We want a driverless battery van for car parks: a driver calls it, it drives to the parked car, and the driver plugs in by hand. We build to order, about 150 a year, and sell through specialist dealers to car-park operators. The dealers do the service, so they must be able to swap a battery without taking the body off. It's a middle-priced machine: cost matters, but less than uptime.

It has to give 60 kW to any GB/T 20234.3 car from 200 to 1,000 V, with at least 90 kWh aboard. Keep the battery at 333 V nominal, which is what our service gear takes. The plug should reach an inlet 3 m away. Nothing may stick out beyond 2.4 m long, 1.3 m wide and 1.8 m high, and the deck limit is 1,600 kg ready to run. It should do 8 km/h, climb and hold on a 15% ramp, turn round in a 7 m lane, and keep all four wheels down with one of them on a 50 mm hump. It works outdoors in rain as well as underground.

People will walk round it all day, so it must see on all sides, stop within 3 m from full speed, and stop when it touches someone or when anyone wants it to. Two things are fixed. One side carries the advertising screen our media partner supplies, 960 x 768 mm, readable by people walking past. The wheels are the ones our dealers stock: solid tyres 420 x 124 mm on 10 inch rims, 600 kg each, with four M12 x 1.5 bolts on a 100 mm circle.

## Design

**1. What the limits ask**

I size for 1,600 kg, or 15.7 kN. A 15% ramp asks 2.33 kN, plus about 0.31 kN of rolling drag. At a tyre radius of 0.21 m that is 555 N m to climb and 489 N m to hold. I expect 58% of the weight on the front axle: 15.7 x 0.58 / 2 = 4.55 kN a wheel, against 5.9 kN allowed. Holes and bumps count as 3 g.

**2. Stack the battery and let it out sideways**

At 3.2 V a cell, 333 V means 104 iron phosphate cells in series. At 314 Ah they hold 104 x 3.2 x 314 = 104 kWh. I split them into two packs of 52, four rows of 13 each.

Laid end to end, two trays of 1,065 mm take 2.13 m of the 2.4 m allowed, and so long a robot turns badly in a 7 m lane. Stacked, they fill the front two thirds of the body, and the charger gets the rear. The price is a heavy front axle.

The screen takes the left side, so the packs leave on the right, behind a panel with 14 screws. The left ends of each pack's bearers are forks that slide under fixed studs, so the dealer bolts one side only.

**3. Steel carries, sheet covers**

A load-bearing shell would lose its strength to five doors, a screen opening and the battery opening. So a ladder frame carries everything. Its rails are 80 x 40 x 4 tube in S355, 430 mm apart, and a cage of 40 mm tube is bolted on with eight M10. The shell is 1.5 mm DC01 and comes off upward.

The hardest-worked cage tube carries the upper pack, about 350 kg. At 3 g each rail takes 3 x 350 x 9.81 / 2 = 5.2 kN on four bearers. That bends it by about 640 N m, or roughly 150 MPa at a rivet-nut hole, under half the yield of S355.

**4. Steer in front, drive at the rear**

Turning by skidding would scrub solid tyres and mark the floor. Two hub motors would need two controllers and two holding brakes. I take one 48 V motor on a rigid axle with a bought 24:1 reducer and differential.
- Rated: 16 x 24 x 0.92 = 353 N m. Peak: 45 x 24 x 0.92 = 994 N m. The ramp uses 56% of the peak.
- Holding: the spring-applied brake gives 32 x 24 = 768 N m. It works through the differential, so one slipping wheel would release it. The front calipers therefore latch too.
- Steering: the servo, a 30:1 worm and a pinion of 17 mm radius give 2.4 x 30 x 0.62 / 0.017 = 2.6 kN on the rack, 4 kN at peak. I estimate 2.3 to 2.6 kN for turning at a standstill, so the peak is the margin.
- Kingpins: the tyre's middle stands 95 mm outside the pin, and the bushes are 88 mm apart. Each carries 4.55 x 95 / 88 = 4.9 kN, or 8 MPa on 20 x 30 mm, and 25 MPa at 3 g. The bronze allows 40.

**5. Springs in a 30 mm gap**

The arches leave 30 mm above the tyres. I allow 20 mm of bump and keep 10 mm clear while the axle rises level. With one side fully up and the axle rolled, about 5 mm is left at the arch's lip. Each axle swings on plate arms with coil springs, bump stops inside them, and dampers. Leaf springs of 700 mm or so would reach into the electrical tray between the axles.

Voided rubber bushes give 7 mm up and down at arms 430 mm apart. That is 1.9 degrees of roll an axle, or 57 mm of twist over both at a track of 870 mm. The tall body keeps its springs' roll stiffness.

**6. From cells to car**

60 kW at 96% efficiency draws 60,000 / 0.96 / 333 = 188 A, and about 230 A from nearly empty packs. That sets 70 mm² cable, a 315 A fuse and 300 A contactors, in a closed box on the top shelf. Two bought 30 kW modules, 100 A each, feed the gun. With one 60 kW unit, a single fault would end all charging.

Thick cables pass floor and bulkhead through rubber-lined slots. The leads to the axles hang in loops. The front brake hoses come down over the kingpins, where steering only twists them.

**7. Air in, road out**

A chiller cools plates under the cells. The modules blow through a duct into a fan in the right door. If they lose 3 kW, the fan's free flow of 790 m³/h warms by about 11 K. Filters and duct cut that flow, so the modules' heat at 60 kW is to be tested. Air enters through louvres and filter grilles. Ledges on the shell press a foam strip round the floor, so the road's spray stays below.

**8. Seeing and stopping**

One lidar on the roof would be blind close to the body. Two on diagonal corners see past all four sides. A safety scanner in the nose watches 4 m ahead, and ultrasonic sensors watch the rear. Switching edges low on the front and rear stop it on touch, and each of the four faces has a stop button. Braking at 0.25 g from 2.75 m/s takes 2.75² / (2 x 2.45) = 1.5 m, plus reaction.

**Making 150 a year**
- Sheet pieces: laser cut and bent, with no tools of their own. The louvred door goes to a turret press, which forms the hoods.
- Tubes: sawn and drilled in jigs. Posts, top ties and rear rails, which welding closes, get vent holes.
- Hubs, spindles and shafts: turned, with bearing seats finished in few chuckings.
- Cell links: 96 a robot, 14,400 a year, which justifies a progressive die.
- Row end plates: 2,400 a year, sawn from an extrusion that brings its bolt holes with it.
- Wheel covers and petals: 600 and 2,400 a year, moulded in ASA for their clips and dimples. The clip flanks lean 3 degrees where the mould shuts.

**Assembly**
1. Weld and coat frame, cage, axles, shell and roof.
2. Hang the low electrical tray, then both axles.
3. Fit the chiller, then bolt on the cage.
4. Slide in the packs, bolt them on the right, plug them in and screw on the cable guard.
5. Fit the modules and the top shelf.
6. Lower the fitted-out shell, shim and bolt it. Add screen, fans and service panel.
7. Mount the wheels, covers and roof.

For a pack swap, plugs and hoses come off through the front door, and the pack slides out to the right onto a lift table.

**Check**
- 60 kW, 200 to 1,000 V: met from 300 V up by the modules' rating, missed below. There the modules' 200 A limits it, to 40 kW at 200 V. Full power there takes 60,000 / 200 = 300 A, so bigger modules, output contactors, shunt, fuse, gun and cable. Many cars' inlets stop at 250 A, though, or 200 x 250 = 50 kW: do you want to pay for that, or is 40 kW enough?
- Energy and voltage: met, 104 kWh at 333 V.
- Plug reach of 3 m: met, with about 4 m of cable.
- Size: met. 2.12 m from the front lidar bracket to the hanging cable, 1.16 m over the brackets, 1.59 m high.
- Mass: to be weighed. The budget is 1,250 kg, but my tally is nearer 1,420 kg. At 1,600 kg the front would sit about 4 mm lower.
- 8 km/h: met, 9.9 km/h at 125 rpm.
- 15% ramp: force and holding met. How long the motor can stay above its rating, and grip in the wet with 42% of the weight on the driven axle, are to be tested.
- Turning in 7 m: about 6.1 m over the bracket, and under 6.5 m with the bumper that touch asks for, by geometry. To be tested.
- 50 mm hump: 57 mm by geometry, but on the hump bushes and springs take about 2.8 kN off a rear wheel that carries 2.9 kN at 1,420 kg. Softer bushes must be worked out, then tested.
- Stopping in 3 m: about 2.4 m on the level, with reaction; to be tested. Down a 15% ramp the same braking force needs about 4.6 m from full speed, so the controller must hold it to 2 m/s there. Slowing at 0.1 g then takes 2² / (2 x 0.98) = 2.0 m, plus 0.7 m of reaction, or about 2.7 m.
- Seeing all round: to be tested.
- Stopping on touch: missed along the sides and higher up, where there are no edges. A removable bumper with a switching edge must run low round front and sides, outside the steered tyres and within the 1.3 m of width, so that legs meet it first. Braking from full speed takes 1.5 m, so the bumper's travel must set the speed near people. More edges must go above the doors and on the lidar brackets, out of the sensors' view, and tests with adult and child dummies must show that no gap is left.
- Stopping when anyone wants: met for standing adults, with a button 1.41 to 1.46 m up on each of the four faces. Children and wheelchair users need lower ones too. With buttons on the rear and the right side only, someone at the front or the screen would have to walk round.
- Rain: to be tested.
- Underground: the lidars need no satellites, but calls come by 4G, so reception or a local network must be settled for each site.
- Screen: size met, 960 x 768 mm. Whether it reads well in daylight behind its pane is to be tested.
- Wheels: met, 420 x 124 mm, four M12 x 1.5 on 100 mm, 4.55 kN of 5.9 kN.
- Battery swap with the body on: drawn, but not shown yet. The lower pack's lid screws pass 2.5 mm under the tubes above, and its bearers 2 mm over the edge of the body's opening. Welding tolerances can use that up, so both gaps must be widened.
- Cost: not costed.

Two more hazards stay open: gun and cable stand 210 mm proud of the rear with only sensors to guard them, and the doors have no stays. A bar with a switching edge must span the rear outside gun and cable, and share the 280 mm of length still free with the bumper in front. Each door must get a stay that locks it open. How the gun comes out past the bar, and where a stay folds away behind its door, is still to be worked out.

The model that follows doesn't have these changes yet. We can't release it for building until the bumper, edges, rear bar, door stays, lower buttons, softer bushes and wider pack gaps are in. We also need your answer on power below 300 V first, as it may change everything from the modules to the gun.

design.py (build123d, millimetres) builds the pieces and their assembly, and ends with product, the parts list, where each made piece names the folder of its shop programs. Its other words: bodies: what moves as one, the first standing still; joins: how the copies of a body hold; joints: a tree, each at 0 in the pose drawn; after: joints that move first; holds_by: the pair that keeps a setting, or hand, or load; stops: copies that meet at the end of a range; loops: pins that close a linkage; couples: gears, screws, belts and cables; rolls: how it runs on the floor; springs: their two ends; cables: drawn only; order: each copy with the way it comes from, and how far; show: about six seconds of the product at work; comes_out: pulls right out; along: threaded on before the wire is fixed; bends: pressed aside as the other moves; in_place: wound, tied or threaded where it sits; yearly: how many are made in a year; spec: the ratings, loads, sizes and flows of such a product; aside: pushed off its place meanwhile; drives: what moves each axis; tools: tool points with their payload; unit: two parts of one bought reducer or screw. Part 1 of 8:

FILE: design.py
"""A self-driving storage and charging robot. Its front is at -x, its screen on the left side, at -y."""

import functools
import math

from build123d import *


def grid(xs, ys, z=0):
    return [(x, y, z) for x in xs for y in ys]


def pair(half, middle=0):
    return middle - half, middle + half


def row(count, pitch, middle=0):
    return [middle + pitch * (k - (count - 1) / 2) for k in range(count)]


def circle_of(count, d, z=0, first=0):
    angles = [math.radians(first + 360 * k / count) for k in range(count)]
    return [(d / 2 * math.cos(a), d / 2 * math.sin(a), z) for a in angles]

X, Y, Z = Vector(1, 0, 0), Vector(0, 1, 0), Vector(0, 0, 1)
BOTH = (-1, 1)
ON_BASE = (Align.CENTER, Align.CENTER, Align.MIN)
CLEAR = {3: 3.4, 4: 4.5, 5: 5.5, 6: 6.6, 8: 9, 10: 11, 12: 13}  # clearance holes
PITCH = {3: 0.5, 4: 0.7, 5: 0.8, 6: 1, 8: 1.25, 10: 1.5, 12: 1.75, 16: 2}
TAP_DRILL, TAP_ROOM = {3: 2.5, 4: 3.3, 5: 4.2, 6: 5, 8: 6.8, 10: 8.5, 12: 10.2}, 2  # pitches of drilled hole under a blind thread
CAP_HEAD = {3: (5.5, 3, 2.5), 4: (7, 4, 3), 5: (8.5, 5, 4), 6: (10, 6, 5), 8: (13, 8, 6), 10: (16, 10, 8), 12: (18, 12, 10)}  # ISO 4762: across, high, socket
BUTTON_HEAD = {3: (5.7, 1.65, 2), 4: (7.6, 2.2, 2.5), 5: (9.5, 2.75, 3), 6: (10.5, 3.3, 4), 8: (14, 4.4, 5)}  # ISO 7380
HEXAGON = {8: (13, 5.3), 10: (16, 6.4), 12: (18, 7.5)}  # ISO 4017: across flats, high
LOCK_NUT = {12: (18, 10.8, 14.4), 16: (24, 14.8, 19.6)}  # ISO 7040: across flats, hexagon, over all
CLINCH = {4: (7.9, 2, 5.4), 5: (8.7, 2, 6.4), 6: (11, 4, 8.7)}  # across, high, hole in the sheet
RIVET_NUT, RIVET_HEAD = {8: (11, 19, 8), 10: (13, 22.5, 10)}, 1.5  # countersunk blind rivet nuts: hole, length before setting, thread
SMALL_RIVET_NUT = (7, 12, 6, 10, 1)  # M5 with a flat head: hole, length, thread, and the head's diameter and height
STANDOFF_D, WELD_CHAMFER = {3: 4.2, 5: 7.1}, 2
LID_GAP, TUBE_PLAY = 0.6, 0.3  # room round a bent and coated sheet, and for precision tube in a cut hole

# Main sizes
LENGTH, WIDTH, SKIRT, HEIGHT, CORNER = 1850, 1010, 155, 1590, 40
END, SIDE = LENGTH / 2, WIDTH / 2
AXLE_X, TYRE_D = 515, 420
AXLE_Z = TYRE_D / 2
FLOOR_Z, FLOOR_T = 502, 2  # top of the floor
TUBE, CAGE_Y, CAGE_TOP = 40, 430, 1540
CROSS_X = (-790, -230, 230, 790)
LUG_Y, TOP_LUG_X = 486, 560  # bolts that hold the shell; the floor lugs pass the cage by 26

# Shell and roof
SKIN_T = 1.5
ARCH_R, ARCH_Z, ARCH_LIP = 248, 202, 20
RIM_Z = 1563
ROOF_GAP, ROOF_HOLE, ROOF_SEAL_H = 2, 7, 20  # a foam strip fills the gap between rim and skin
SKIN_TOP = HEIGHT - 4
ROOF_SCREW_Z, ROOF_SCREW_X, ROOF_SCREW_Y = 1576, row(9, 212.5), row(5, 205)
RIB_WIDE, RIB_HIGH, RIB_FOOT, RIB_T = 50, 16, 18, 1.2  # hat section of ribs and stiffeners
ROOF_RIB_X, ROOF_RIB_L = (-300, 300), 940
SERVICE_X, SERVICE_Z, SERVICE_W, SERVICE_H, SERVICE_LAP, SKIN_RIB_Y = -251, 970, 1146, 860, 18, 270  # the packs slide out behind a bolted panel in the right side
SERVICE_SCREWS = [(x, y, 0) for k, x in enumerate(row(5, (SERVICE_W + SERVICE_LAP) / 4)) for n, y in enumerate(row(4, (SERVICE_H + SERVICE_LAP) / 3)) if k in (0, 4) or n in (0, 3)]
LUG_T, LUG_WIDE, LUG_DROP = 3, 36, 38
LUG_HOLE, LUG_WASHER, OUTRIGGER_Y, OUTRIGGER_T = 14, (8.4, 24, 2), (420, 500), 8  # each bolt has 3 of play all round, and washers shim the top lugs
LEDGE_X, LEDGE_Y, LEDGE_Z, LEDGE_NOTCH = 867, 456, FLOOR_Z + LUG_T + SKIN_T / 2, (28, 20)  # ledges lap the floor all round, and press on a foam strip along its edge
FLOOR_SEAL_W, HATCH_LEDGE_UP = 8, 28
LEAD_X = -886  # where the leads come down behind the front door
LEDGE_LEADS = grid([LEAD_X], (-250, -205, -164, -110, -85, 110, 164, 250))

# Doors: width, height, and the lock's distance from the edge
FRONT_DOOR, SIDE_DOOR, HATCH = (700, 894, 54), (510, 894, 33), (450, 340, 43)
DOOR_Z, SIDE_DOOR_X, HATCH_X, HATCH_Z = 961, 616, 18, 366
RIGHT_HATCH_Z, MAT = 344, (460, 410, 10)  # a filter mat lies behind the louvres
DOOR_GAP = 2.5
DOOR_DEEP, DOOR_PIVOT, DOOR_PIN, DOOR_PLAY, DOOR_SWING = 21.5, 9, 6, 0.3, 103
REBATE_DEEP, REBATE_LAP, REBATE_ROOM, SEAL_T = 30, 12, 7, 10  # the door squeezes its seal by 3
STIFFENER_Y = 200
LOUVRE_L, LOUVRE_W, LOUVRE_H = 60, 12, 6
LOUVRE_X, LOUVRE_Y = row(5, 94), row(8, 53, -225)
LOCK_D, LOCK_FLAT, LOCK_HEAD = 19, 16, 26
LOCK_CAM, CAM_W, CAM_T, CAM_RAMP = 40, 19, 5, 4
SWITCH_D, SWITCH_L, SWITCH_GAP, SWITCH_IN, SWITCH_Y, SWITCH_TAB = 12, 34, 3, 32, 100, 26  # an inductive switch on a tab of the rebate sees the shut door
SWITCH_REACH = REBATE_DEEP - 2 * SKIN_T - SWITCH_GAP
PANEL_SWITCH_AT, SWITCH_FOOT = (145, SERVICE_H / 2 - 20), 25  # and one on a bracket sees the service panel

# Screen
SCREEN_X, SCREEN_Z, SCREEN_W, SCREEN_H = -263, 991, 960, 768
BEZEL_W, BEZEL_H, BEZEL_BAND, BEZEL_T, BEZEL_BEVEL, BEZEL_CORNER, BEZEL_ROUND, BEZEL_SEAM = 1022, 830, 32, 6, 4, 6, 2, 0.6
BEZEL_SCREWS = [(x, y, 0) for x in row(3, 497) for y in row(3, 401) if x or y]
PANE_W, PANE_H, PANE_T, PANE_PLAY, SCREEN_DEEP = 968, 776, 3, 3, 44  # the pane grows by 2 in the sun
SCREEN_RIM, SCREEN_FLANGE, SCREEN_PLAY = 8, 2, 1  # the screen goes in from outside, and its flange lies on the skin under the bezel

# Front
BAY_W, BAY_H, BAY_Z, BAY_LIP = 290, 118, 361, 35
LAMP_Y, LAMP_Z, LAMP_D, LAMP_THREAD = 303, 394, 86, 75
CAMERA_Z, CUP_D, CUP_DEEP, CUP_WALL, CAMERA_THREAD = 480, 50, 14, 2.5, 22
DOCK_CAMERA_Z, SONAR_Z, SMALL_THREAD = 247, 184, 16
STRIP_L, STRIP_H, STRIP_T, STRIP_Z, TRIM_T = 472, 14, 4, 224, 2  # the strip and the pads are switching edges
PAD_L, PAD_H, PAD_DEEP, PAD_Y, PAD_ROUND, PAD_END = 128, 23, 12, 396, 8, 4
TRIM_W, TRIM_Y, TRIM_KNEE, TRIM_TOP = 5, 378, 295, 346

# Corner lidars; sizes are those of the rear left one
BRACKET_Z, BRACKET_H, BRACKET_X0, BRACKET_X1, BRACKET_Y, BRACKET_W, BRACKET_BLEND = 1488, 50, 727, 985, -540, 80, 25
BRACKET_GAP = 0.2  # between its plates and the shell
BRACKET_BACK = 907  # where the bracket's inner wall meets the shell's corner
BRACKET_HOLE = (913, 39)  # in its inner wall, over the window
LIDAR_X, LIDAR_SIDE, LIDAR_H, LIDAR_DOME, LIDAR_WINDOW = 945, 65, 32.5, 48, (62, 27)
LIDAR_HOLES = grid(pair(24), pair(18))  # four M3 at 48 x 36, as on dome lidars of this size
SPACER_L, SPACER_W, LIDAR_SPACER = 60, 50, BRACKET_H - LIDAR_H - SKIN_T
FOOT_X, FOOT_L, FOOT_T, FOOT_SCREWS, LEAD_HOLE = 815, 130, 6, 50, 14

# Rear and right side; places are (y, z) on the rear face
HOLSTER_AT, INLET_AT, PANEL_AT, STOP_AT, GLAND_AT, HOOK_AT = (-375, 1340), (290, 1310), (-40, 1410), (140, 1410), (130, 1250), (-110, 1180)
SIDE_STOP_X, SIDE_STOP_Z, FRONT_STOP_Y = -600, 1460, -300  # both sides and the front have their buttons at one height
ANTENNA_AT, ANTENNA_D, EDGE_L, EDGE_H, EDGE_OUT, EDGE_STUB = (330, 1460), 80, 640, 30, 30, 10
REAR_SONAR_AT = [(y, z) for half, z in ((110, 330), (215, HOLSTER_AT[1])) for y in pair(half)]  # the upper two guard gun, hook and cable, which stand out by 210
# Cooling air comes in through two filter grilles at the rear and the louvres; chiller and modules each blow straight into a fan in the right door
GRILLE_AT, GRILLE_SIDE, GRILLE_CUT, GRILLE_DEEP, GRILLE_T, GRILLE_HOLES = ((-300, 690), (250, 900)), 323, 292, 25, 6, grid(pair(100), pair(153.5))
FAN_Z, FAN_SIDE, FAN_CUT, FAN_D, FAN_DEEP, FAN_HOLES = (650, 992), 255, 224, 200, 102.5, grid(pair(119.5), pair(80))
DUCT_X, DUCT_Y, DUCT_H, MODULE_X, MODULE_Y, MODULE_FOOT = (486, 774), (120.5, 401.5), 308, (540, 720), -100, 10
TANK_AT, TANK, TANK_HOLES, TANK_HOSE_Y, TANK_WAY_Y = (630, -385), (60, 90, 170), grid(pair(38), [0]), -150, -153  # the coolant is filled behind the left door, above both cold plates
GUN_NOSE, GUN_NOSE_L, SOCKET_D, SOCKET_DEEP = 63, 45, 76, 55  # GB/T 20234.3
SOCKET_HOLES, SOCKET_FLANGE = grid(pair(40), pair(40)), 100  # GB/T 20234.3 flange
CAP_BEAD = 0.7  # the bore squeezes the lip of the inlet's cap by 0.5
GUN_BODY, GUN_HANDLE, GUN_DROOP, GUN_CABLE = 85, 150, 62, 32
LATCH_W, LATCH_Y, LATCH_T, LATCH_PIVOT, LATCH_CATCH, LATCH_HOOK, LATCH_LIFT = 10, 39, 5, 40, -8, 4.5, 6  # the latch also keys the gun upright
PANEL_W, PANEL_H, PANEL_HOLES = 160, 96, grid(pair(92), pair(58))  # 7 inch touch panel
STOP_THREAD, GLAND_THREAD = 22, 50
GLAND_L, GLAND_CLAMP, GLAND_SCREW_X = 48, (74, 18, 14), 30  # its clamp anchors the gun's cable
HOOK_W, HOOK_BACK, HOOK_OUT, HOOK_UP, HOOK_T, HOOK_SCREWS = 70, 110, 110, 55, 5, (-25, -85)
CHANNEL_W, CHANNEL_DEEP, CHANNEL_T, CHANNEL_UP, CHANNEL_L = 80, 25, 2, 140, 620  # carries the hook behind the skin
GLAND_CHANNEL_X, GLAND_CHANNEL_W, GLAND_CHANNEL_DEEP = (-190, 100), 100, 20  # takes a pull on the gun's cable, and reaches to the hook's channel

# Earth studs and their lugs
STUD_L, STUD_FLANGE, RING_T, RING_REACH, RING_BARREL = 16, (12, 2), 1.5, 22, 10
DOOR_LOOP_Z, DOOR_STUD_X, DOOR_STUD_DOWN, REBATE_STUD_UP = (1330, 1330, 1330, 420, 420), 45, 105, 65  # each strap's loop, and its studs
CAGE_STUD_Y, CHANNEL_STUD_Z = row(4, 60, 130), 1240

# Ladder frame
RAIL_L, RAIL_Y, RAIL_H, RAIL_WALL = 1720, 215, 80, 4
CROSS_Z = FLOOR_Z - FLOOR_T - TUBE / 2
RAIL_Z = CROSS_Z - TUBE / 2 - RAIL_H  # its underside
FLOOR_W = 944
PIVOT_X, HANGER, HANGER_W, HANGER_Z, CHEEK_T, CHEEK_W, CHEEK_UP = 830, 60, 80, 270, 8, 48, 115
PIVOT_SHIM = (13, 30, 2)  # the fork is 4 wider than the bush's sleeve, and 11 clear of the eye on each side; shims are picked to fill it
GUSSET_T, GUSSET_OUT, GUSSET_TOE, CAP_T = 8, 120, 25, 6  # a gusset and a cap tie each hanger to its rail and cross member
DAMPER_X, DAMPER_TOP, DAMPER_FOOT, EAR_T, EAR_W, EAR_UP = 625, 355, 175, 4, 44, 70
SEAT_D, SEAT_T = 110, 8
HOUSING_HALF, HOUSING_R, HOUSING_Y, HOUSING_Z = 264, 200, (272, 481), 170
HOUSING_X = (-AXLE_X, AXLE_X + 4)  # the front ones clear the tyres at full lock, and the rear ones the hatches' rebates
ROOM_HALF, ROOM_X, ROOM_Z = 151.5, (-883, -700), 296  # black room behind the sensor bay's lip
BAY_WALL_SCREW, BAY_FLOOR_SCREWS = (-872, 372), grid([-825], pair(54), ROOM_Z)  # they hold the leads' clips; (x, z) on each wall
SOUNDER_AT, SOUNDER_THREAD, SOUNDER_DEEP = (ROOM_X[1], -85, 385), 28, 30
FRONT_LIDAR_X, FRONT_LIDAR_D, FRONT_LIDAR_H, FRONT_LIDAR_HOLES = -790, 100, 100, circle_of(3, 80)
TRAY_HALF, TRAY_W, TRAY_Z, TRAY_T, TRAY_FLANGE, TRAY_SCREW_X = 248, 900, 190, 2, 36, 269  # low electrical tray

# Cage
POST_X = (-840, 340, 840)
SILL_WALL, CAGE_WALL = 4, 2
SILL_SLEEVE, SLEEVE_WALL = 16, 2.5  # keeps the tube from crushing under its bolt
SILL_TOP = FLOOR_Z + TUBE
LEVELS = (SILL_TOP, 840, 1140)  # tops of the rails for the two packs and the shelf
BAY_MIDDLE, REAR_MIDDLE = (POST_X[0] + POST_X[1]) / 2, (POST_X[1] + POST_X[2]) / 2
POST_L, TIE_L, PACK_RAIL_L, REAR_RAIL_L = CAGE_TOP - TUBE - SILL_TOP, 2 * CAGE_Y - TUBE, POST_X[1] - POST_X[0] - TUBE, POST_X[2] - POST_X[1] - TUBE
FRONT_TIE_X, FRONT_TIE_DEEP, FRONT_TIE_Z = -847, 20, (690, 940, 1190)  # three ties and a clear guard stand between the front door and the battery's cables
CABLE_GUARD_W, CABLE_GUARD_T, CABLE_GUARD_WINDOW, GUARD_SCREW_Y = 800, 2, (130, 90), row(4, 200)  # the disconnects are pulled through its windows
VENT = 5  # lets air out of closed tubes in welding and coating
BEARER_X = row(4, 328, -216)
SHEET_T, BULKHEAD_T, SHELF_RIM = 2, 1.5, 28
REAR_SHELF_X = (440, 815)
REAR_SHELF_Z = LEVELS[1] + SHEET_T

# Suspension: each axle swings on four plate arms
ARM_L, ARM_T, ARM_GAP, ARM_TOP, ARM_END, DRIVER_HOLE = PIVOT_X - AXLE_X, 8, 40, 42, 47, 10
EYE_D, EYE_L, BUSH_D, SLEEVE_D, EYE_GRIP = 76, 58, 64, 22, 0.1  # each bush gives 7 up and down, so that an axle rolls by 1.9 degrees
SLEEVE_L = HANGER_W - 2 * PIVOT_SHIM[2]
BUMP, STOP_GAP, REBOUND = 20, 10, 17  # wheel travel; the stops touch at 10 and bear 3 g at 20, which leaves 10 under the arch. Braking at 0.25 g takes 11 in front and 15 at the rear
BUMP_ANGLE, REBOUND_ANGLE = (round(math.degrees(travel / ARM_L), 2) for travel in (BUMP, REBOUND))
SPRING_BORE, SPRING_WIRE, SPRING_COILS, SPRING_FREE = 76, (13, 12), 3, (138, 135)  # front and rear; both still press when their axle hangs
SPRING_D = [SPRING_BORE + 2 * wire for wire in SPRING_WIRE]
SEAT_Z = AXLE_Z + ARM_TOP + SEAT_T
SPRING_L = RAIL_Z - SEAT_T - SEAT_Z
STOP_D, STOP_H = 75, (SPRING_L - STOP_GAP) / 2
DAMPER_D, DAMPER_BORE, DAMPER_ROD, DAMPER_TUBE, DAMPER_EYE, DAMPER_PISTON = 32, 28, 12, 120, 32, 85  # the tube leans between the arms as the axle rolls
DAMPER_EYE_W, DAMPER_SLEEVE = 32, 18  # a rubber eye and its steel sleeve
DAMPER_SHIM, DAMPER_PLAY = PIVOT_SHIM, 0.4  # the foot's sleeve is 4 shorter than the welded arms stand apart; shims are picked to fill that, and the bolt closes the play
DAMPER_FOOT_W = ARM_GAP - 2 * DAMPER_SHIM[2]
DAMPER_L, DAMPER_OUT = DAMPER_TOP - DAMPER_FOOT, round(REBOUND * (PIVOT_X - DAMPER_X) / ARM_L, 1)

# Wheels; heights are along the wheel's axis, outward from the face of the knuckle or axle end
WHEEL_Y, WHEEL_TURN = 395, (39, 20, 72, 55)
TYRE_W, TYRE_MIDDLE, LUGS, LUG_GAP, LUG_DEEP = 124, 40, 24, 10, 11
RIM_R, RIM_T, RIM_FACE, RIM_LIP = 127, 4, 56, 100  # 10 inch rim
COVER_R, COVER_T, COVER_SKIRT, COVER_BOSS = 148.5, 2.5, 9.5, 40
CLIP_R, CLIP_L, CLIP_W, CLIP_BARB, CLIP_AT, CLIP_ANGLE = RIM_R - RIM_T - 0.2, 20, 9, 1, 14, 28  # eight clips; the petals hide their windows
CLIP_LEAN = 3  # of the flanks of a clip and its window, where the mould's halves shut on each other
PRY_W, PRY_H, PRY_LEAN, PRY_ANGLE = 16, 4, 14, 135  # a notch in the skirt takes a screwdriver
DIMPLE_D, DIMPLE_PITCH, DIMPLE_DEEP = 5, 8, 0.6
PETAL_T, PETAL_R, PETAL_BAND, PETAL_PEGS = 3, 140, 11, grid([55], pair(22))
PETAL = [(24, 19), (63, 57), (121, 66)]  # one side, from the middle outward
PETAL_WINDOW = [(81, 41), (116, 53)]
WHEEL_BOLTS, DISC_BOLTS = circle_of(4, 100), circle_of(4, 100, first=45)  # 4 x M12 on 100
WHEEL_SEAT_Z, WHEEL_SEAT, WHEEL_BOLT_L = RIM_FACE + 1, [(7, 0), (7 + 7 * math.tan(math.radians(30)), 7)], 20  # 60 degree seats for M12 x 1.5 wheel bolts
HUB_D, HUB_BACK, PILOT_D, PILOT_END = 124, 36, 62, 70
DISC_D, DISC_BORE, DISC_T = 190, 78.4, 5
CALIPER_HOLES, CALIPER_R = grid([-78], pair(35)), (66, 112)
LATCH_MOTOR_X, LATCH_MOTOR_D, LATCH_MOTOR_L = -80, 30, 50  # the self-locking parking drive of a front caliper

# Front axle
BEAM, BEAM_WALL, BEAM_SLEEVE, KINGPIN_Y, KINGPIN_D = 50, 5, 18, 340, 20
KINGPIN_L, KINGPIN_FLOAT, KINGPIN_PLAY, BUSH_GRIP = 150, 0.2, 0.03, 0.05
BOSS_IN, BOSS_DOWN, BOSS_BORE, BUSH_L = 35, 34, 23, 30
THRUST_D, THRUST_T, THRUST_RACE, SEAL_CORD = 35, 4, 1, 5  # AXK 2035 between two AS 2035 under the boss, a washer over it, and an O-ring round each
KINGPIN_SHIM = (KINGPIN_D + 0.1, 28, 1)  # DIN 988; it lies under that washer, and is picked for the float with the kingpin drawn up in its knuckle
UPRIGHT_T, UPRIGHT_W, UPRIGHT_Z, KNUCKLE_T, KNUCKLE_R = 15, 76, (-62, 108), 12, 24
BOSS_H = KINGPIN_L - 2 * (KNUCKLE_T + THRUST_T) - KINGPIN_FLOAT
BOSS_Z = AXLE_Z - BOSS_DOWN + BOSS_H / 2  # its middle
KNUCKLE_LOW = BOSS_Z - BOSS_H / 2 - THRUST_T  # top of the steering arm
KNUCKLE_HIGH = BOSS_Z + BOSS_H / 2 + THRUST_T + KINGPIN_FLOAT
INNER_BEARING, OUTER_BEARING = (30, 62, 17.25, 16, 14), (25, 52, 16.25, 15, 13)  # 30206 and 30205: bore, outside, over all, cone, cup
SEAL_D, SEAL_AT, INNER_AT, OUTER_AT, SPINDLE_SPIGOT, SPINDLE_END = 40, 4, 11, 50, 36, 86
INNER_SHOULDER, OUTER_END = INNER_AT + INNER_BEARING[2], OUTER_AT + OUTER_BEARING[2]
INNER_ABUTMENT, OUTER_ABUTMENT, CAGE_ROOM = 54, 45, 8  # bores of the shoulders behind the cups of a 30206 and a 30205; they clear the cages and let a drift at the cups
CUP_GRIP, BEARING_GRIP = 0.06, 0.02  # press fits of the cups in the hubs and of the ball bearings in the rack housing
SPINDLE_THREAD, FINE_PITCH, CAP_TOP = 20, 1.5, 92
TAB_KEY, TAB_KEY_AT, TAB_WASHER_T = (6, 4, 28), 77.5, 3  # a keyed washer keeps the creeping cone off the nut
CASTLE_H, CASTLE_SLOT, SPLIT_PIN, SPLIT_PIN_AT = 16, 10, 4, 81.5

# Steering
LOCK_INNER, LOCK_OUTER, STEER_ARM, STEER_IN = 32.5, 27.5, 115, 20  # the rack's stops turn the wheels by 31 and 27 degrees
RACK_X, RACK_D, RACK_EYE, RACK_FLAT, RACK_TRAVEL = STEER_ARM - AXLE_X, 25, 186, 16, 54
RACK_PLAY, BOLT_FIT = 0.04, 12.2
COLLAR_D, COLLAR_W, COLLAR_PIN = 40, 16, 6  # DIN 705
BALL_D, BALL_W, ROD_END_D, ROD_END_L, ROD_END_THREAD = 22.2, 16, 32, 54, 33  # rod end M12
BALL_Z = KNUCKLE_LOW + BALL_W / 2
RACK_Z, TIE_ROD_L, TIE_ROD_END = BALL_Z + (BALL_W + RACK_FLAT) / 2, KINGPIN_Y - STEER_IN - RACK_EYE, 30
MODULE, PINION_TEETH, RACK_GAPS, BACKLASH, WORM_RATIO = 2, 17, 21, 0.16, 30
PINION_R, RACK_PITCH_LINE = MODULE * PINION_TEETH / 2, RACK_D / 2 - MODULE
PINION_X = RACK_X - RACK_PITCH_LINE - PINION_R
GEAR_HALF, GEAR_FACE, GEAR_Z, GEAR_BACK, GEAR_BUSH = 60, 28, (-30, 36), 24, (32, 25)  # rack housing, about the rack's axis
GUIDE_L, GUIDE_SPIGOT, GUIDE_DEEP = 34, 38, 20  # a guide at each end holds the bush and seats the boot
AIR_GROOVE_W, AIR_GROOVE_R = 4, GEAR_BUSH[0] / 2 + 1  # behind each bush, so that the air of one boot crosses the housing to the other
COLLAR_AT = GEAR_HALF + GUIDE_L + RACK_TRAVEL
BOOT_D, BOOT_T, BOOT_CUFF, BOOT_FOLDS, BOOT_AT, BOOT_GRIP = 56, 1, 10, 6, 14, 1.2
BOOT_L = GUIDE_L - BOOT_AT + RACK_TRAVEL + COLLAR_W
LOW_BEARING, HIGH_BEARING = (15, 32, 9), (20, 42, 12)  # 6002 and 6004
LOW_BEARING_Z, HIGH_BEARING_Z = -25, GEAR_Z[1] - HIGH_BEARING[2]
GEAR_BOLT_Y, GEAR_BOLT_Z, GEARBOX_HOLES = 30, 8, grid((-41, 8), pair(48))
GEAR_BOLT_TAP, GEARBOX_TAP = 23, 13
ANVIL_HOLE, GEAR_CAP_H = 24, 4  # through this hole an anvil backs the low bearing's inner ring as the pinion is pressed in; a sealing cap then shuts it
BEAM_L, BEAM_HOLES = 2 * (KINGPIN_Y - BOSS_IN), grid(pair(GEAR_BOLT_Y), [-BEAM / 2], RACK_Z + GEAR_BOLT_Z - AXLE_Z)
WORM_CENTRES, GEARBOX_H, GEARBOX_BORE, GEARBOX_FLANGE, SERVO_AT, SERVO_SIDE, SERVO_L = 40, 84, 18, 7, 70, 80, 135
PINION_SHORT, ROTOR_SHORT = 6, 3  # room for the encoders' magnets
SERVO_HOLES, SENSOR_HOLES = grid(pair(32), pair(32)), grid(pair(28), [0])

# Rear axle
AXLE_TUBE, AXLE_WALL, CASE_HALF, AXLE_PILOT = 60, 5, 70, 6
AXLE_FLANGE, AXLE_FLANGE_T, AXLE_BOLTS = 116, 12, circle_of(4, 92, first=45)
AXLE_DOWELS, DOWEL_D, DOWEL_L, DOWEL_GRIP = circle_of(2, 92, first=90), 12, 24, 0.02  # they carry the 1.8 kN m that twists the axle when a wheel lifts
DOWEL_SLOT = 13  # the second dowel stands in a radial slot, whose flanks bear the twist and whose length takes up the holes' distance
END_PLATE_D, END_PLATE_T, END_RECESS, CAP_SCREWS = 110, 20, 10, circle_of(4, 90)
REAR_BEARING, CAP_LIP = (35, 72, 17), 5  # 6207
SHAFT_COLLAR, SHAFT_INNER, SHAFT_END, SHAFT_THREAD, SHAFT_THREAD_AT = 42, 22, 92, 24, 64
SPLINE_MODULE, SPLINE_TEETH, SPLINE_L = 1.25, 22, 40
SPLINE_SHIFT, SPLINE_D = 0.8, 29.75  # JIS D 2001 30 x 22 x 1.25; the hob cuts its root deeper than the standard asks
HUB_KEY, HUB_KEY_AT, PINION_KEY, KEY_SUNK = (10, 8, 45), 40, (6, 6, 40), 0.6  # DIN 6885
CROWN_R, LAY_SMALL, LAY_BIG, INPUT_R = 79, 16, 54, 11  # pitch radii
LAY_X, MOTOR_X = CROWN_R + LAY_SMALL, CROWN_R + LAY_SMALL + LAY_BIG + INPUT_R
MOTOR_Y, MOTOR_D, MOTOR_L, MOTOR_FLANGE, MOTOR_HOLES = 10, 140, 205, 160, grid(pair(64), pair(64))
PARK_D, PARK_L, PARK_HOLES, ENCODER_HOLES = 148, 55, circle_of(3, 132, first=90), grid(pair(32), [0])

# Battery packs; heights are above the rails that carry them
CELL_T, CELL_W, CELL_H, POLE_H, POLE_Y, CELLS = 72, 174, 204, 3, 61.5, 13  # 314 Ah; 13 in a row
ROW_PAD = 2  # on both faces of every cell lies a pad of 3, squeezed; it takes the cell's scatter of 0.5 and its swelling of 0.7, so that the pitch stays
CELL_PITCH = CELL_T + ROW_PAD
ROW_Y, ROW_X = row(4, 182), (BEARER_X[0] + BEARER_X[-1]) / 2
CELL_X, PAD_X = row(CELLS, CELL_PITCH, ROW_X), row(CELLS + 1, CELL_PITCH, ROW_X)
BEARER_W, BEARER_T, BEARER_L = 40, 15, 2 * CAGE_Y + TUBE
FORK_W, FORK_MOUTH, HOIST_Y = 17, 6, -404  # a bearer's left end is a fork that slides under a stud's head, so that a pack is bolted from the right only
PACK_STUD_D, PACK_STUD_HEAD, PACK_STUD_H, PACK_STUD_PLAY, PACK_STUD_LEAD = 16, 34, 21, 0.4, 2
PACK_X, PACK_W, PACK_TOP, PACK_FLANGE, PACK_T, LID_T, LID_LIP = (-775, 290), 750, 247, 24, 1.5, 1.2, 12
PACK_L, PACK_MIDDLE = PACK_X[1] - PACK_X[0], sum(PACK_X) / 2
GASKET_W, GASKET_H, LID_SCREW_OUT = 8, 4.5, 16  # the lid is drawn down onto clinched standoffs outside its gasket, which squeezes that from 8 to 4.5
LID_Z = PACK_TOP + GASKET_H
LID_SCREWS = [(x, y, PACK_TOP) for k, x in enumerate(row(11, (PACK_L + 2 * LID_SCREW_OUT) / 10, PACK_MIDDLE)) for n, y in enumerate(row(8, (PACK_W + 2 * LID_SCREW_OUT) / 7))
              if k in (0, 10) or n in (0, 7)]  # all round; the vent's 4 kPa pulls each by 100 N
PACK_FLOOR, PANEL_X, COLD_T = BEARER_T + PACK_T, PACK_X[0] + PACK_T, 8
CELL_Z = PACK_FLOOR + COLD_T
POLE_Z = CELL_Z + CELL_H + POLE_H
END_T, END_TOP, END_WALL, ROW_BOLT_Y, ROW_BOLT_L = 20, 223, 3, 25, 220  # extruded end plates
ROW_BOLTS = [y + side for y in ROW_Y for side in pair(ROW_BOLT_Y)]
STRAP_W, STRAP_T, STRAP_Z = 19, 0.8, (64, 184)
LINER_T, LID_PAD, LID_PAD_Y, VALVE_AT, VALVE_THREAD = 1.5, (900, 20), 69, (-200, 200), 32
LINK_W, LINK_T, LINK_END, LINK_CORNER, LINK_SIGHT, POLE_BAR_X = 40, 2, 0.45, 5, 6, -745
ARCH_HIGH, ARCH_TOP = 8, 12  # the hump of a cell link, with flanks of 45 degrees; it gives 0.1 under 280 N
POLE_DISC = (8.4, 18, 2)  # a conical washer, pressed flat, keeps the preload as the aluminium creeps
PLUG_Y, PLUG_Z, PLUG_D, PLUG_OUT, PLUG_HOLES = ROW_Y[-1] + POLE_Y, 202, 30, 38, grid(pair(19), pair(19))
CABLE_X, PLUG_BODY, PLUG_BARREL = -822, 38, (24, 45)  # angled plugs keep the battery's cables 30 behind the front of the posts
DISCONNECT_Y, DISCONNECT_W, DISCONNECT_H, DISCONNECT_HOLES = ROW_Y[2] - POLE_Y, 84, 44, grid(pair(50), pair(19))
MONITOR_AT, EXTINGUISHER_AT, FITTING_HOLES, MONITOR_PLUGS = (-200, 124), (200, 114), grid(pair(60), [0]), grid(pair(20), [0])  # (y, z)
COOLANT_Y, COOLANT_Z, COOLANT_THREAD, ELBOW_OUT, HOSE_D = 50, 44, 18, 30, 18

# Top shelf and high-voltage box; the box's sizes are about its middle
SHELF_X, SHELF_Z = (-770, 310), LEVELS[2] + SHEET_T
BOX_X, BOX_Y, BOX_L, BOX_W, BOX_H, BOX_T, BOX_LID = -350, 175, 620, 480, 130, 1.5, 24
BOX_SCREW_X, TERMINAL_Z, TERMINAL_PITCH, CONTACTOR_D, BARRIER = 240, 72, 44, 62, (3, 56, 22)
LANE_Y, FUSE_X, FUSE_SPAN, OUTPUT_Y = 60, -180, 90, 165  # plus lane at +y, minus lane at -y
BAR_W, BAR_T, BAR_SPAN, LUG_REACH, TAP_T, TAP_REACH = 24, 3, 65, 44, 1.5, 26
MAIN_X = FUSE_X + FUSE_SPAN / 2 + BAR_SPAN + TERMINAL_PITCH / 2
BRANCH_X = MAIN_X + TERMINAL_PITCH / 2 + BAR_SPAN
BRANCH_L, BRANCH_W, BRANCH_H, BRANCH_LEDGE, BRANCH_FEET = 110, 160, 98, 14, grid([0], pair(28))  # fuses of the modules, the drive converter and the chiller
FOOT_HOLES, FOOT_H, COIL_AT = grid([0], pair(38)), 9, (16, 38, 40)  # of the switchgear
GLAND_Z, THICK, MEDIUM, TWO_CORE = TERMINAL_Z + 10, 16, 12, 14  # cables of 70, 25 and 2 x 10 mm2
FRONT_GLAND = [(-LANE_Y, 0, THICK), (LANE_Y, 0, THICK), (-180, 0, 8), (-150, 0, 6), (-120, 0, 5), (120, 0, 6)]  # (y, up, diameter)
FLOOR_GLAND = [(y, 0, d) for y, d in ((-180, TWO_CORE), (-120, 5), (-80, 5), (0, 6), (40, 6), (100, 5), (160, 12))] + [(y, -12, d) for y, d in ((-160, 4), (-145, 4), (55, 6))]
REAR_GLAND = [(side * y, up, d) for side in BOTH for y, up, d in ((19, 0, TWO_CORE if side < 0 else 10), *((y, 0, MEDIUM) for y in pair(11, LANE_Y)), (LANE_Y + TERMINAL_PITCH, 0, THICK),
                                                               *((y, 0, MEDIUM) for y in pair(8, OUTPUT_Y - TERMINAL_PITCH / 2)), (OUTPUT_Y + TERMINAL_PITCH / 2, 0, THICK))] + [(-120, 0, 6)]
BOARD_X, BOARD_Y, BOARD_L, BOARD_W, BOARD_T, BOARD_UP = 150, -90, 160, 100, 1.6, 12
BOARD_HOLES, BOARD_PLUG_X = grid(pair(BOARD_L / 2 - 5), pair(BOARD_W / 2 - 5)), row(5, 28)

# Cable ways and chiller
SLOT_L, SLOT_W, SLOT_CORNER, GUARD_T, GUARD_LAP, SHAFT_X = 400, 40, 10, 3, 8, 400
BULKHEAD_WAYS = [(BOX_Y, SHELF_Z + GLAND_Z), (-200, 1310), (BOX_Y, FLOOR_Z + 30)]  # power, signals, coolant; (y, z)
CHILLER_X, CHILLER_Y, CHILLER, CHILLER_FEET = SIDE_DOOR_X, 91, (260, 620, 250), grid(pair(143), pair(115))  # it passes over the sill and out of a door
HOSE_Y, CHILLER_HOSE_Z, RUNNER_HOLE = (230, 280), 27, 26

SHELF_UNITS = {
    "Computer": ("fanless navigation computer with inertial sensor and Ethernet switch, 24 V 90 W", (170, 260, 80), 3500, "dark grey paint", 5, X, (6, 6, 6, 6, 6, 6, 6, 6, 8)),
    "Router": ("industrial 4G router, fed over Ethernet, 6 W", (90, 110, 35), 350, "#2c5aa0 paint", 4, X, (6, 5)),
    "Screen player": ("LED screen player, fed over Ethernet, 10 W", (110, 150, 30), 500, "dark grey paint", 4, X, (6, 6)),
    "Battery master": ("battery management master, CAN, 24 V 5 W", (110, 170, 40), 600, "aluminium", 4, X, (6, 5, 8, 6)),
    "Charge controller": ("GB/T 27930 charge controller with two coil outputs, 24 V 15 W", (130, 200, 50), 900, "aluminium", 4, X, (8, 6, 6, 6, 6, 6, 5, 6)),
    "Fuse block": ("blade fuse block with minus bar, 24 V 60 A", (70, 150, 35), 250, "black plastic", 4, Z, (12, 8, 8, 8, 8, 6)),
    "Precharge": ("precharge relay with resistor 100 ohm 100 W, coil 24 V", (90, 60, 40), 260, "#c8a040 paint", 4, Z, (4, 4, 4)),
    "Insulation monitor": ("DC meter and two-channel insulation monitor 1000 V with fused inputs, earthed by its base, CAN, 24 V 5 W", (70, 140, 30), 400, "aluminium", 4, Z, (6, 5, 4, 4, 4, 4, 5)),
    "Gun supply": ("isolated converter 24 V to 12 V 10 A with two relays, for a GB/T gun's A+ and A-", (110, 150, 45), 650, "aluminium", 4, X, (8, 5, 8)),
    "Safety controller": ("two-channel safety controller PL d with cross-fault test, 24 V 5 W", (100, 160, 45), 450, "#e0c020 plastic", 4, X, (6, 6, 5, 5, 5, 6, 6, 6)),
    "Coil block": ("terminal block with nine spring plugs, 24 V 6 A", (60, 170, 20), 140, "#3a9a50 plastic", 4, Z, (8, 6, 4, 4, 4, 4, 4, 4, 4)),
    "Standby converter": ("isolated DC/DC supply 260 to 400 V to 26 V, 200 W, with input fuses, undervoltage cut-off and output diode", (60, 115, 28), 380, "aluminium", 4, Z, (4, 4, 6)),
    "Screen relay": ("voltage-sensing relay 24 V 20 A, opens under 26.5 V", (60, 70, 30), 110, "black plastic", 4, Z, (8, 8)),
}
WALL_UNITS = {
    "Safety inputs": ("input and output module of the safety controller, PL d, 24 V 3 W", (80, 240, 40), 420, "#e0c020 plastic", 4, Z, (4, 4, 4, 4, 4, 6, 4, 6, 4, 4, 4, 4)),
    "Smoke detector": ("smoke, carbon monoxide and hydrogen detector for battery cabinets, relay output, 24 V 1 W", (80, 80, 40), 130, "white plastic", 4, Z, (4,)),
}
FOOTED_UNITS = {**SHELF_UNITS, **WALL_UNITS}
UNITS = {
    **FOOTED_UNITS,
    "Charge module": ("isolated DC/DC module, 260 to 400 V in, 200 to 1000 V 100 A out, 30 kW, CAN", (440, 85, 300), 15000, "zinc steel", 6, Z, (12, 12, 12, 12, 6, 6)),
    "Drive converter": ("isolated two-way DC/DC converter 333 V to 48 V with fused outlets, 6 kW, 15 kW for 30 s, IP67", (240, 340, 100), 8500, "aluminium", 6, Z, (TWO_CORE, 10, 8, 13, 13)),
    "Traction controller": ("magnet motor controller 48 V, 120 A, 350 A peak, CAN, with safe torque off and brake output, IP67", (150, 270, 70), 3200, "aluminium", 6, Z, (13, 13, 6, 6, 6, 6, 13, 13, 13, 6, 6)),
    "Steering driver": ("servo driver 48 V, 25 A, 50 A peak, CAN, with safe torque off, IP65", (100, 180, 45), 600, "dark grey paint", 4, Z, (9, 6, 5, 8, 6, 6, 6, 6)),
    "Control converter": ("DC/DC converter and charger 48 V to 24 V, 1.2 kW, IP67", (120, 190, 65), 2000, "aluminium", 5, Z, (10, 12)),
    "Buffer battery": ("LiFePO4 battery 24 V 20 Ah with protection, thermistor, fuses and brass inserts, IP65", (165, 180, 120), 4800, "#3060a8 plastic", 6, Z, (12, 6, 12, 8, 12)),
    "Jump socket": ("capped and fused two-pole jump socket 24 V 50 A in a case with brass inserts, IP67", (70, 60, 45), 180, "red plastic", 4, Z, (12,)),
    "Brake timer": ("fail-safe off-delay of 1.5 s for a spring brake of 24 V 40 W, capacitor fed, IP67", (70, 90, 40), 260, "aluminium", 4, Z, (6, 6)),
    "Isolator": ("battery isolator switch 24 V 100 A in a case with brass inserts, IP67", (110, 70, 50), 280, "red plastic", 4, Z, (12, 12)),
    "Brake unit": ("electric tandem master cylinder with reservoir, rear proportioning valve, ramped stop input and two parking drivers, 120 bar, CAN, 24 V 300 W", (110, 190, 110), 3600, "aluminium", 6, Z, (8, 8, 8, 8, 8, 6, 6, 5, 5)),
}
SOCKET_OUT, UNIT_INSET, UNIT_TAP, UNIT_FOOT = 12, 12, 9, 3

BEND = 3.3  # a cable's bend radius, in diameters
BRAKE_CLIP, KINGPIN_RUN, BESIDE = (-420, 260, 430), (385, 345), 15  # where a front hose leaves the frame, and its heights on the knuckle

# Standard fasteners
FASTENERS = {
    "Roof screw": "ISO7380 M5x10", "Roof nut": "CLINCH M5", "Bezel screw": "ISO7380 M8x16", "Bracket screw": "ISO4762 M6x8", "Lidar screw": "ISO7380 M3x22",
    "Socket screw": "ISO7380 M6x8", "Panel screw": "ISO7380 M4x8", "Hook screw": "ISO7380 M6x16", "Hook nut": "CLINCH M6", "Cam screw": "ISO7380 M4x8",
    "Cage bolt": "ISO4017 M10x65", "Lug screw": "ISO4762 M8x25", "Top lug screw": "ISO4762 M8x30", "Tray screw": "ISO4762 M8x25", "Front lidar screw": "ISO7380 M4x8",
    "Pivot bolt": "ISO4017 M12x120", "Pivot nut": "ISO7040 M12", "Damper top bolt": "ISO4017 M12x65", "Damper top nut": "ISO7040 M12",
    "Damper foot bolt": "ISO4017 M12x75", "Damper foot nut": "ISO7040 M12",
    "Disc screw": "ISO7380 M8x16", "Front caliper bolt": "ISO4017 M10x35", "Rear caliper bolt": "ISO4017 M10x40",
    "Kingpin nut": "ISO7040 M16", "Ball bolt": "ISO4017 M12x50", "Ball nut": "ISO7040 M12", "Jam nut": "ISO4035 M12",
    "Gear bolt": "ISO4017 M12x70", "Gearbox screw": "ISO4762 M6x18", "Servo screw": "ISO4762 M6x16", "Sensor screw": "ISO4762 M4x10",
    "Axle bolt": "ISO4762 M10x25", "Cap screw": "ISO4762 M8x25", "Motor screw": "ISO4762 M8x25", "Park screw": "ISO4762 M8x65", "Encoder screw": "ISO4762 M4x10",
    "Pack bolt": "ISO4017 M10x40", "Stud bolt": "ISO4017 M10x45", "Lid screw": "ISO7380 M5x8", "Lid nut": "STANDOFF M5x6", "Fitting screw": "ISO7380 M5x8", "Pole screw": "ISO7380 M8x16",
    "Shelf bolt": "ISO4017 M10x25", "Box screw": "ISO7380 M5x8", "Box nut": "CLINCH M5", "Terminal screw": "ISO4017 M8x16", "Switchgear screw": "ISO7380 M5x16",
    "Standoff": "STANDOFF M3x12", "Board screw": "ISO7380 M3x6", "Chiller screw": "ISO4762 M6x10", "Chiller nut": "CLINCH M6",
    "Unit screw M4": "ISO7380 M4x8", "Unit screw M5": "ISO7380 M5x8", "Unit screw M6": "ISO7380 M6x10",
    "Shelf screw M4": "ISO7380 M4x8", "Shelf screw M5": "ISO7380 M5x8", "Shelf nut M4": "CLINCH M4", "Shelf nut M5": "CLINCH M5",
    "Service screw": "ISO7380 M5x10", "Service nut": "CLINCH M5", "Fan screw": "ISO7380 M4x12", "Fan nut": "CLINCH M4", "Grille screw": "ISO7380 M4x12", "Grille nut": "CLINCH M4",
    "Module screw": "ISO4762 M6x12", "Module nut": "CLINCH M6", "Tank screw": "ISO7380 M5x10", "Tank nut": "CLINCH M5",
    "Wall screw": "ISO7380 M4x8", "Wall nut": "CLINCH M4", "Bay screw": "ISO7380 M5x8", "Bay nut": "CLINCH M5", "Guard screw": "ISO7380 M5x16",
}


def at(point, up=Z, along=None):
    """A place with its z axis along up and its x axis along along."""
    return Location(Plane(point, x_dir=along, z_dir=up))


def holes(d, starts, way, depth, mode=Mode.SUBTRACT):
    """Round holes in the part that is being built."""
    with Locations(*[at(start, way) for start in starts]):
        Cylinder(d / 2, depth, align=ON_BASE, mode=mode)

def sleeve_holes(d, starts, way, depth):
    """Holes right through a tube, chamfered on both sides for a weld that is dressed flush."""
    holes(d, starts, way, depth)
    with Locations(*[place for start in starts for place in (at(start, way), at(Vector(start) + way * depth, -way))]):
        Cone(d / 2 + WELD_CHAMFER, d / 2, WELD_CHAMFER, align=ON_BASE, mode=Mode.SUBTRACT)


def rivet_holes(d, starts, way, wall):
    r = RIVET_NUT[d][0] / 2
    holes(2 * r, starts, way, wall)
    with Locations(*[at(start, way) for start in starts]):
        Cone(r + RIVET_HEAD, r, RIVET_HEAD, align=ON_BASE, mode=Mode.SUBTRACT)


def bosses(d, starts, way, length):
    holes(d, starts, way, length, Mode.ADD)


def block(xs, ys, zs, mode=Mode.ADD):
    """A box between two values on each axis, in the part that is being built."""
    with Locations((sum(xs) / 2, sum(ys) / 2, sum(zs) / 2)):
        Box(abs(xs[1] - xs[0]), abs(ys[1] - ys[0]), abs(zs[1] - zs[0]), mode=mode)


def outline(corners, plane=Plane.XY):
    """A sketch through corners (x, y) or (x, y, radius)."""
    with BuildSketch(plane) as sketch:
        Polygon(*[corner[:2] for corner in corners], align=None)
        for x, y, *radius in corners:
            if radius:
                fillet(sketch.vertices().sort_by_distance((x, y, 0))[0], radius[0])
    return sketch.sketch


def folded(line, t, radii=None, plane=Plane.XY):
    """The section of a strip of thickness t that is bent along this middle line; radii are inside, t if left out."""
    points = [Vector(*p) for p in line]
    ways = [(b - a).normalized() for a, b in zip(points, points[1:])]
    sides = [[], []]
    for k, point in enumerate(points):
        before, after = ways[max(k - 1, 0)], ways[min(k, len(ways) - 1)]
        mitre = Z.cross(before + after) / (1 + before.dot(after)) * t / 2
        turn = before.cross(after).Z
        for side, sign in zip(sides, (1, -1)):
            radius = [(radii[k - 1] if radii else t) + (t if turn * sign < 0 else 0)] if abs(turn) > 0.01 else []
            side.append((*tuple(point + mitre * sign)[:2], *radius))
    return outline(sides[0] + sides[1][::-1], plane)


def pan(length, width, depth, t, z=0, way=1):
    """A sheet with its outer face at z and four flanges that stand along way, in the part that is being built."""
    for plane, span, run in ((Plane.XZ, length, width), (Plane.YZ, width, length)):
        edge, bottom, rim = (span - t) / 2, z + way * t / 2, z + way * depth
        extrude(folded([(-edge, rim), (-edge, bottom), (edge, bottom), (edge, rim)], t, plane=plane), run / 2 - 2 * t, both=True)


def turned(profile):
    """Revolves a profile of (radius, z) about z, in the part that is being built."""
    revolve(outline(profile, Plane.XZ), Axis.Z)


def hexagon(flats, z0, z1, mode=Mode.ADD):
    with BuildSketch(Plane.XY.offset(z0)) as sketch:
        RegularPolygon(flats / 2, 6, major_radius=False)
    extrude(sketch.sketch, z1 - z0, mode=mode)


def box_tube(length, width, height, wall):
    """A length of hollow section along x, about the origin, in the part that is being built."""
    with BuildSketch(Plane.YZ) as section:
        RectangleRounded(width, height, 1.5 * wall)
        RectangleRounded(width - 2 * wall, height - 2 * wall, 0.5 * wall, mode=Mode.SUBTRACT)
    extrude(section.sketch, length / 2, both=True)


def skin_band(grow, z0, z1):
    """Half of the shell's wall, in the part that is being built: the front, the left side and the corners at both its ends."""
    with BuildSketch(Plane.XY.offset(z0)) as band:
        RectangleRounded(LENGTH + 2 * grow, WIDTH + 2 * grow, CORNER + grow)
        RectangleRounded(LENGTH + 2 * (grow - SKIN_T), WIDTH + 2 * (grow - SKIN_T), CORNER + grow - SKIN_T, mode=Mode.SUBTRACT)
        x, y = END - CORNER, SIDE - CORNER
        Polygon((-LENGTH, y), (-LENGTH, -WIDTH), (LENGTH, -WIDTH), (LENGTH, -y), (-x, -y), (-x, y), align=None, mode=Mode.INTERSECT)
    extrude(band.sketch, z1 - z0, Z)


def pierce(d, places):
    """Round holes through the skin at these places."""
    with Locations(*places):
        Cylinder(d / 2, 10, mode=Mode.SUBTRACT)


def window(width, height, places, radius=2):
    with BuildSketch(*map(Plane, places)) as openings:
        RectangleRounded(width, height, radius)
    for face in openings.sketch.faces():
        extrude(face, 5, both=True, mode=Mode.SUBTRACT)


def arch(radius, plane):
    with BuildSketch(plane) as shape:
        with Locations((0, ARCH_Z)):
            Circle(radius)
            Rectangle(2 * radius, ARCH_Z, align=(Align.CENTER, Align.MAX))
        with Locations((0, SKIRT)):
            Rectangle(3 * radius, 3 * radius, align=(Align.CENTER, Align.MAX), mode=Mode.SUBTRACT)
    return shape.sketch


def door_blank(width, height, lock):
    """A door with its face on z = 0, its hinge at -x and its lock at +x, in the part that is being built."""
    pan(width, height, DOOR_DEEP, SKIN_T, way=-1)
    holes(DOOR_PIN + DOOR_PLAY, [(DOOR_PIVOT - width / 2, -height, -DOOR_PIVOT)], Y, 2 * height)
    with BuildSketch(Plane.XY) as lock_hole:  # cam lock: 19.2 with flats 16.2 apart
        with Locations((width / 2 - lock, 0)):
            Circle(LOCK_D / 2 + 0.1)
            Rectangle(2 * LOCK_D, LOCK_FLAT + 0.2, mode=Mode.INTERSECT)
    extrude(lock_hole.sketch, -SKIN_T, mode=Mode.SUBTRACT)


def louvre(z, mode):
    """Hoods that stand on the plane z and open downward."""
    half, edge = LOUVRE_L / 2, -LOUVRE_W / 2
    with BuildPart() as hood:
        extrude(outline([(edge, z), (-edge, z), (edge, z + LOUVRE_H)], Plane.YZ), half, both=True)
        extrude(outline([(-half, z), (half, z), (half - LOUVRE_H, z + LOUVRE_H), (LOUVRE_H - half, z + LOUVRE_H)], Plane.XZ), LOUVRE_W, both=True, mode=Mode.INTERSECT)
    with Locations(*grid(LOUVRE_X, LOUVRE_Y)):
        add(hood.part, mode=mode)


def bracket_plan(z, inset=0):
    """The plan of a lidar bracket, less the shell's corner."""
    outer, inner = BRACKET_Y - BRACKET_W / 2 + inset, BRACKET_Y + BRACKET_W / 2 - inset
    x0, x1, bend = BRACKET_X0 + inset * math.sqrt(2), BRACKET_X1 - inset, 2 * SKIN_T - inset
    with BuildSketch(Plane.XY.offset(z)) as plan:
        add(outline([(x0 + 3, -SIDE), (x0 + 3, -SIDE - 3), (x0 - SIDE - outer, outer, BRACKET_BLEND + SKIN_T - inset), (x1, outer, bend), (x1, inner, bend), (BRACKET_BACK, inner), (END - CORNER, inner)]))
        RectangleRounded(LENGTH + 2 * BRACKET_GAP, WIDTH + 2 * BRACKET_GAP, CORNER + BRACKET_GAP, mode=Mode.SUBTRACT)
    return plan.sketch


def gear_outline(module, teeth, backlash=0, grow=0, shift=0, across=None):
    """Involute teeth, the first on the x axis; grow makes it the bore that takes them."""
    pitch, angle = module * teeth / 2, math.radians(20)
    base, root, tip = pitch * math.cos(angle), pitch + (shift - 1.25) * module + grow, (across / 2 if across else pitch + module) + grow
    involute = lambda r: math.tan(math.acos(min(base / r, 1))) - math.acos(min(base / r, 1))
    half = lambda r: ((math.pi / 2 + 2 * shift * math.tan(angle)) * module - backlash + 2 * grow) / (2 * pitch) + involute(pitch) - involute(r)
    point = lambda r, a: (r * math.cos(a), r * math.sin(a))
    foot, step = max(base, root), 2 * math.pi / teeth
    with BuildSketch() as gear:
        with BuildLine():
            for a in (k * step for k in range(teeth)):
                for s in BOTH:
                    ThreePointArc(*[point(r, a + s * half(r)) for r in (foot, (foot + tip) / 2, tip)])
                    if root < foot:
                        Line(point(root, a + s * half(foot)), point(foot, a + s * half(foot)))
                ThreePointArc(point(tip, a - half(tip)), point(tip, a), point(tip, a + half(tip)))
                ThreePointArc(point(root, a + half(foot)), point(root, a + step / 2), point(root, a + step - half(foot)))
        make_face()
    return gear.sketch


def spline_outline(grow=0):
    return gear_outline(SPLINE_MODULE, SPLINE_TEETH, 0, grow, SPLINE_SHIFT, SPLINE_D)


def blind_threads(d, starts, way, depth):
    holes(d, starts, way, depth)
    holes(TAP_DRILL[d], starts, way, depth + TAP_ROOM * PITCH[d])


def keyseat(key, r, z):
    """The seat of a parallel key in a shaft along z, on its +x side."""
    with BuildSketch(Plane((r - KEY_SUNK * key[1], 0, z), Z, X)) as seat:
        SlotOverall(key[2], key[0])
    extrude(seat.sketch, key[1], X, mode=Mode.SUBTRACT)


def keyway_top(key, r):
    return r + (1 - KEY_SUNK) * key[1] + 0.1


def keyway(key, r, zs):
    block((0, keyway_top(key, r)), pair(key[0] / 2), zs, Mode.SUBTRACT)


def caliper_plate(half_width, low, high):
    """The outline of a plate that carries a caliper on its -x side."""
    x, y = CALIPER_HOLES[0][0] - 15, CALIPER_HOLES[1][1] + 15
    return outline([(half_width, low, 14), (half_width, high, 14), (-half_width, high, 30), (x, y, 14), (x, -y, 14), (-half_width, low, 30)])


def petal_outline(side, r, radius):
    (x, y), back = side[-1], [(x, -y) for x, y in side[::-1]]
    with BuildSketch() as petal:
        with BuildLine():
            Polyline(*back, *side)
            ThreePointArc((x, y), (r, 0), (x, -y))
        make_face()
        fillet(petal.vertices(), radius)
    return petal.sketch


def race_radius(bearing, z):
    """Of a taper roller bearing's outer raceway, at z from the cup's back."""
    return 0.19 * bearing[0] + 0.31 * bearing[1] + z / 4


def base_holes(name):
    length, width, height = UNITS[name][1]
    corners = grid(pair(length / 2 - UNIT_INSET), pair(width / 2 + (MODULE_FOOT if name == "Charge module" else -UNIT_INSET)))
    return corners if UNITS[name][2] > 1000 else corners[::3]


def unit_sockets(name):
    """Where each lead leaves a bought box: in a row on its +x side, or along its top."""
    (length, width, height), way, leads = UNITS[name][1], *UNITS[name][5:]
    if way == X:
        return [at((length / 2 + SOCKET_OUT, y, height / 2), X) for y in row(len(leads), width / len(leads))]
    if length > 2 * width:
        return [Pos(x, 0, height + SOCKET_OUT) for x in row(len(leads), 40, length / 4 - 15)]
    return [Pos(0 if name in FOOTED_UNITS else length / 2 - 20, y, height + SOCKET_OUT) for y in row(len(leads), width / len(leads))]


def unit_holes(units):
    """Holes for the screws or clinch nuts under these boxes, in the sheet that is being built."""
    for name, place in units:
        screw = UNITS[name][4]
        holes(CLINCH[screw][2] if name in SHELF_UNITS else CLEAR[screw], [(place * Pos(p)).position for p in base_holes(name)], -Z, SHEET_T)


# ---------------------------------------------------------------- Standard parts
def make_ring(bore, outside, width, z=0):
    with BuildPart() as ring:
        bosses(outside, [(0, 0, z)], Z, width)
        holes(bore, [(0, 0, z)], Z, width)
    return ring.part


def make_nut(d, flats, height):
    with BuildPart() as nut:
        hexagon(flats, 0, height)
        holes(d, [(0, 0, 0)], Z, height)
    return nut.part


def make_rivet_nut(d):
    hole, length, thread = RIVET_NUT[d]
    neck = d / 2 + 0.5
    with BuildPart() as nut:
        turned([(neck, 0), (hole / 2 + RIVET_HEAD, 0), (hole / 2, -RIVET_HEAD), (hole / 2, -length), (d / 2, -length), (d / 2, thread - length), (neck, thread - length)])
    return nut.part


def make_small_rivet_nut():
    hole, length, thread, head, high = SMALL_RIVET_NUT
    with BuildPart() as nut:
        turned([(2.75, high), (head / 2, high), (head / 2, 0), (hole / 2, 0), (hole / 2, -length), (2.5, -length), (2.5, thread - length), (2.75, thread - length)])
    return nut.part
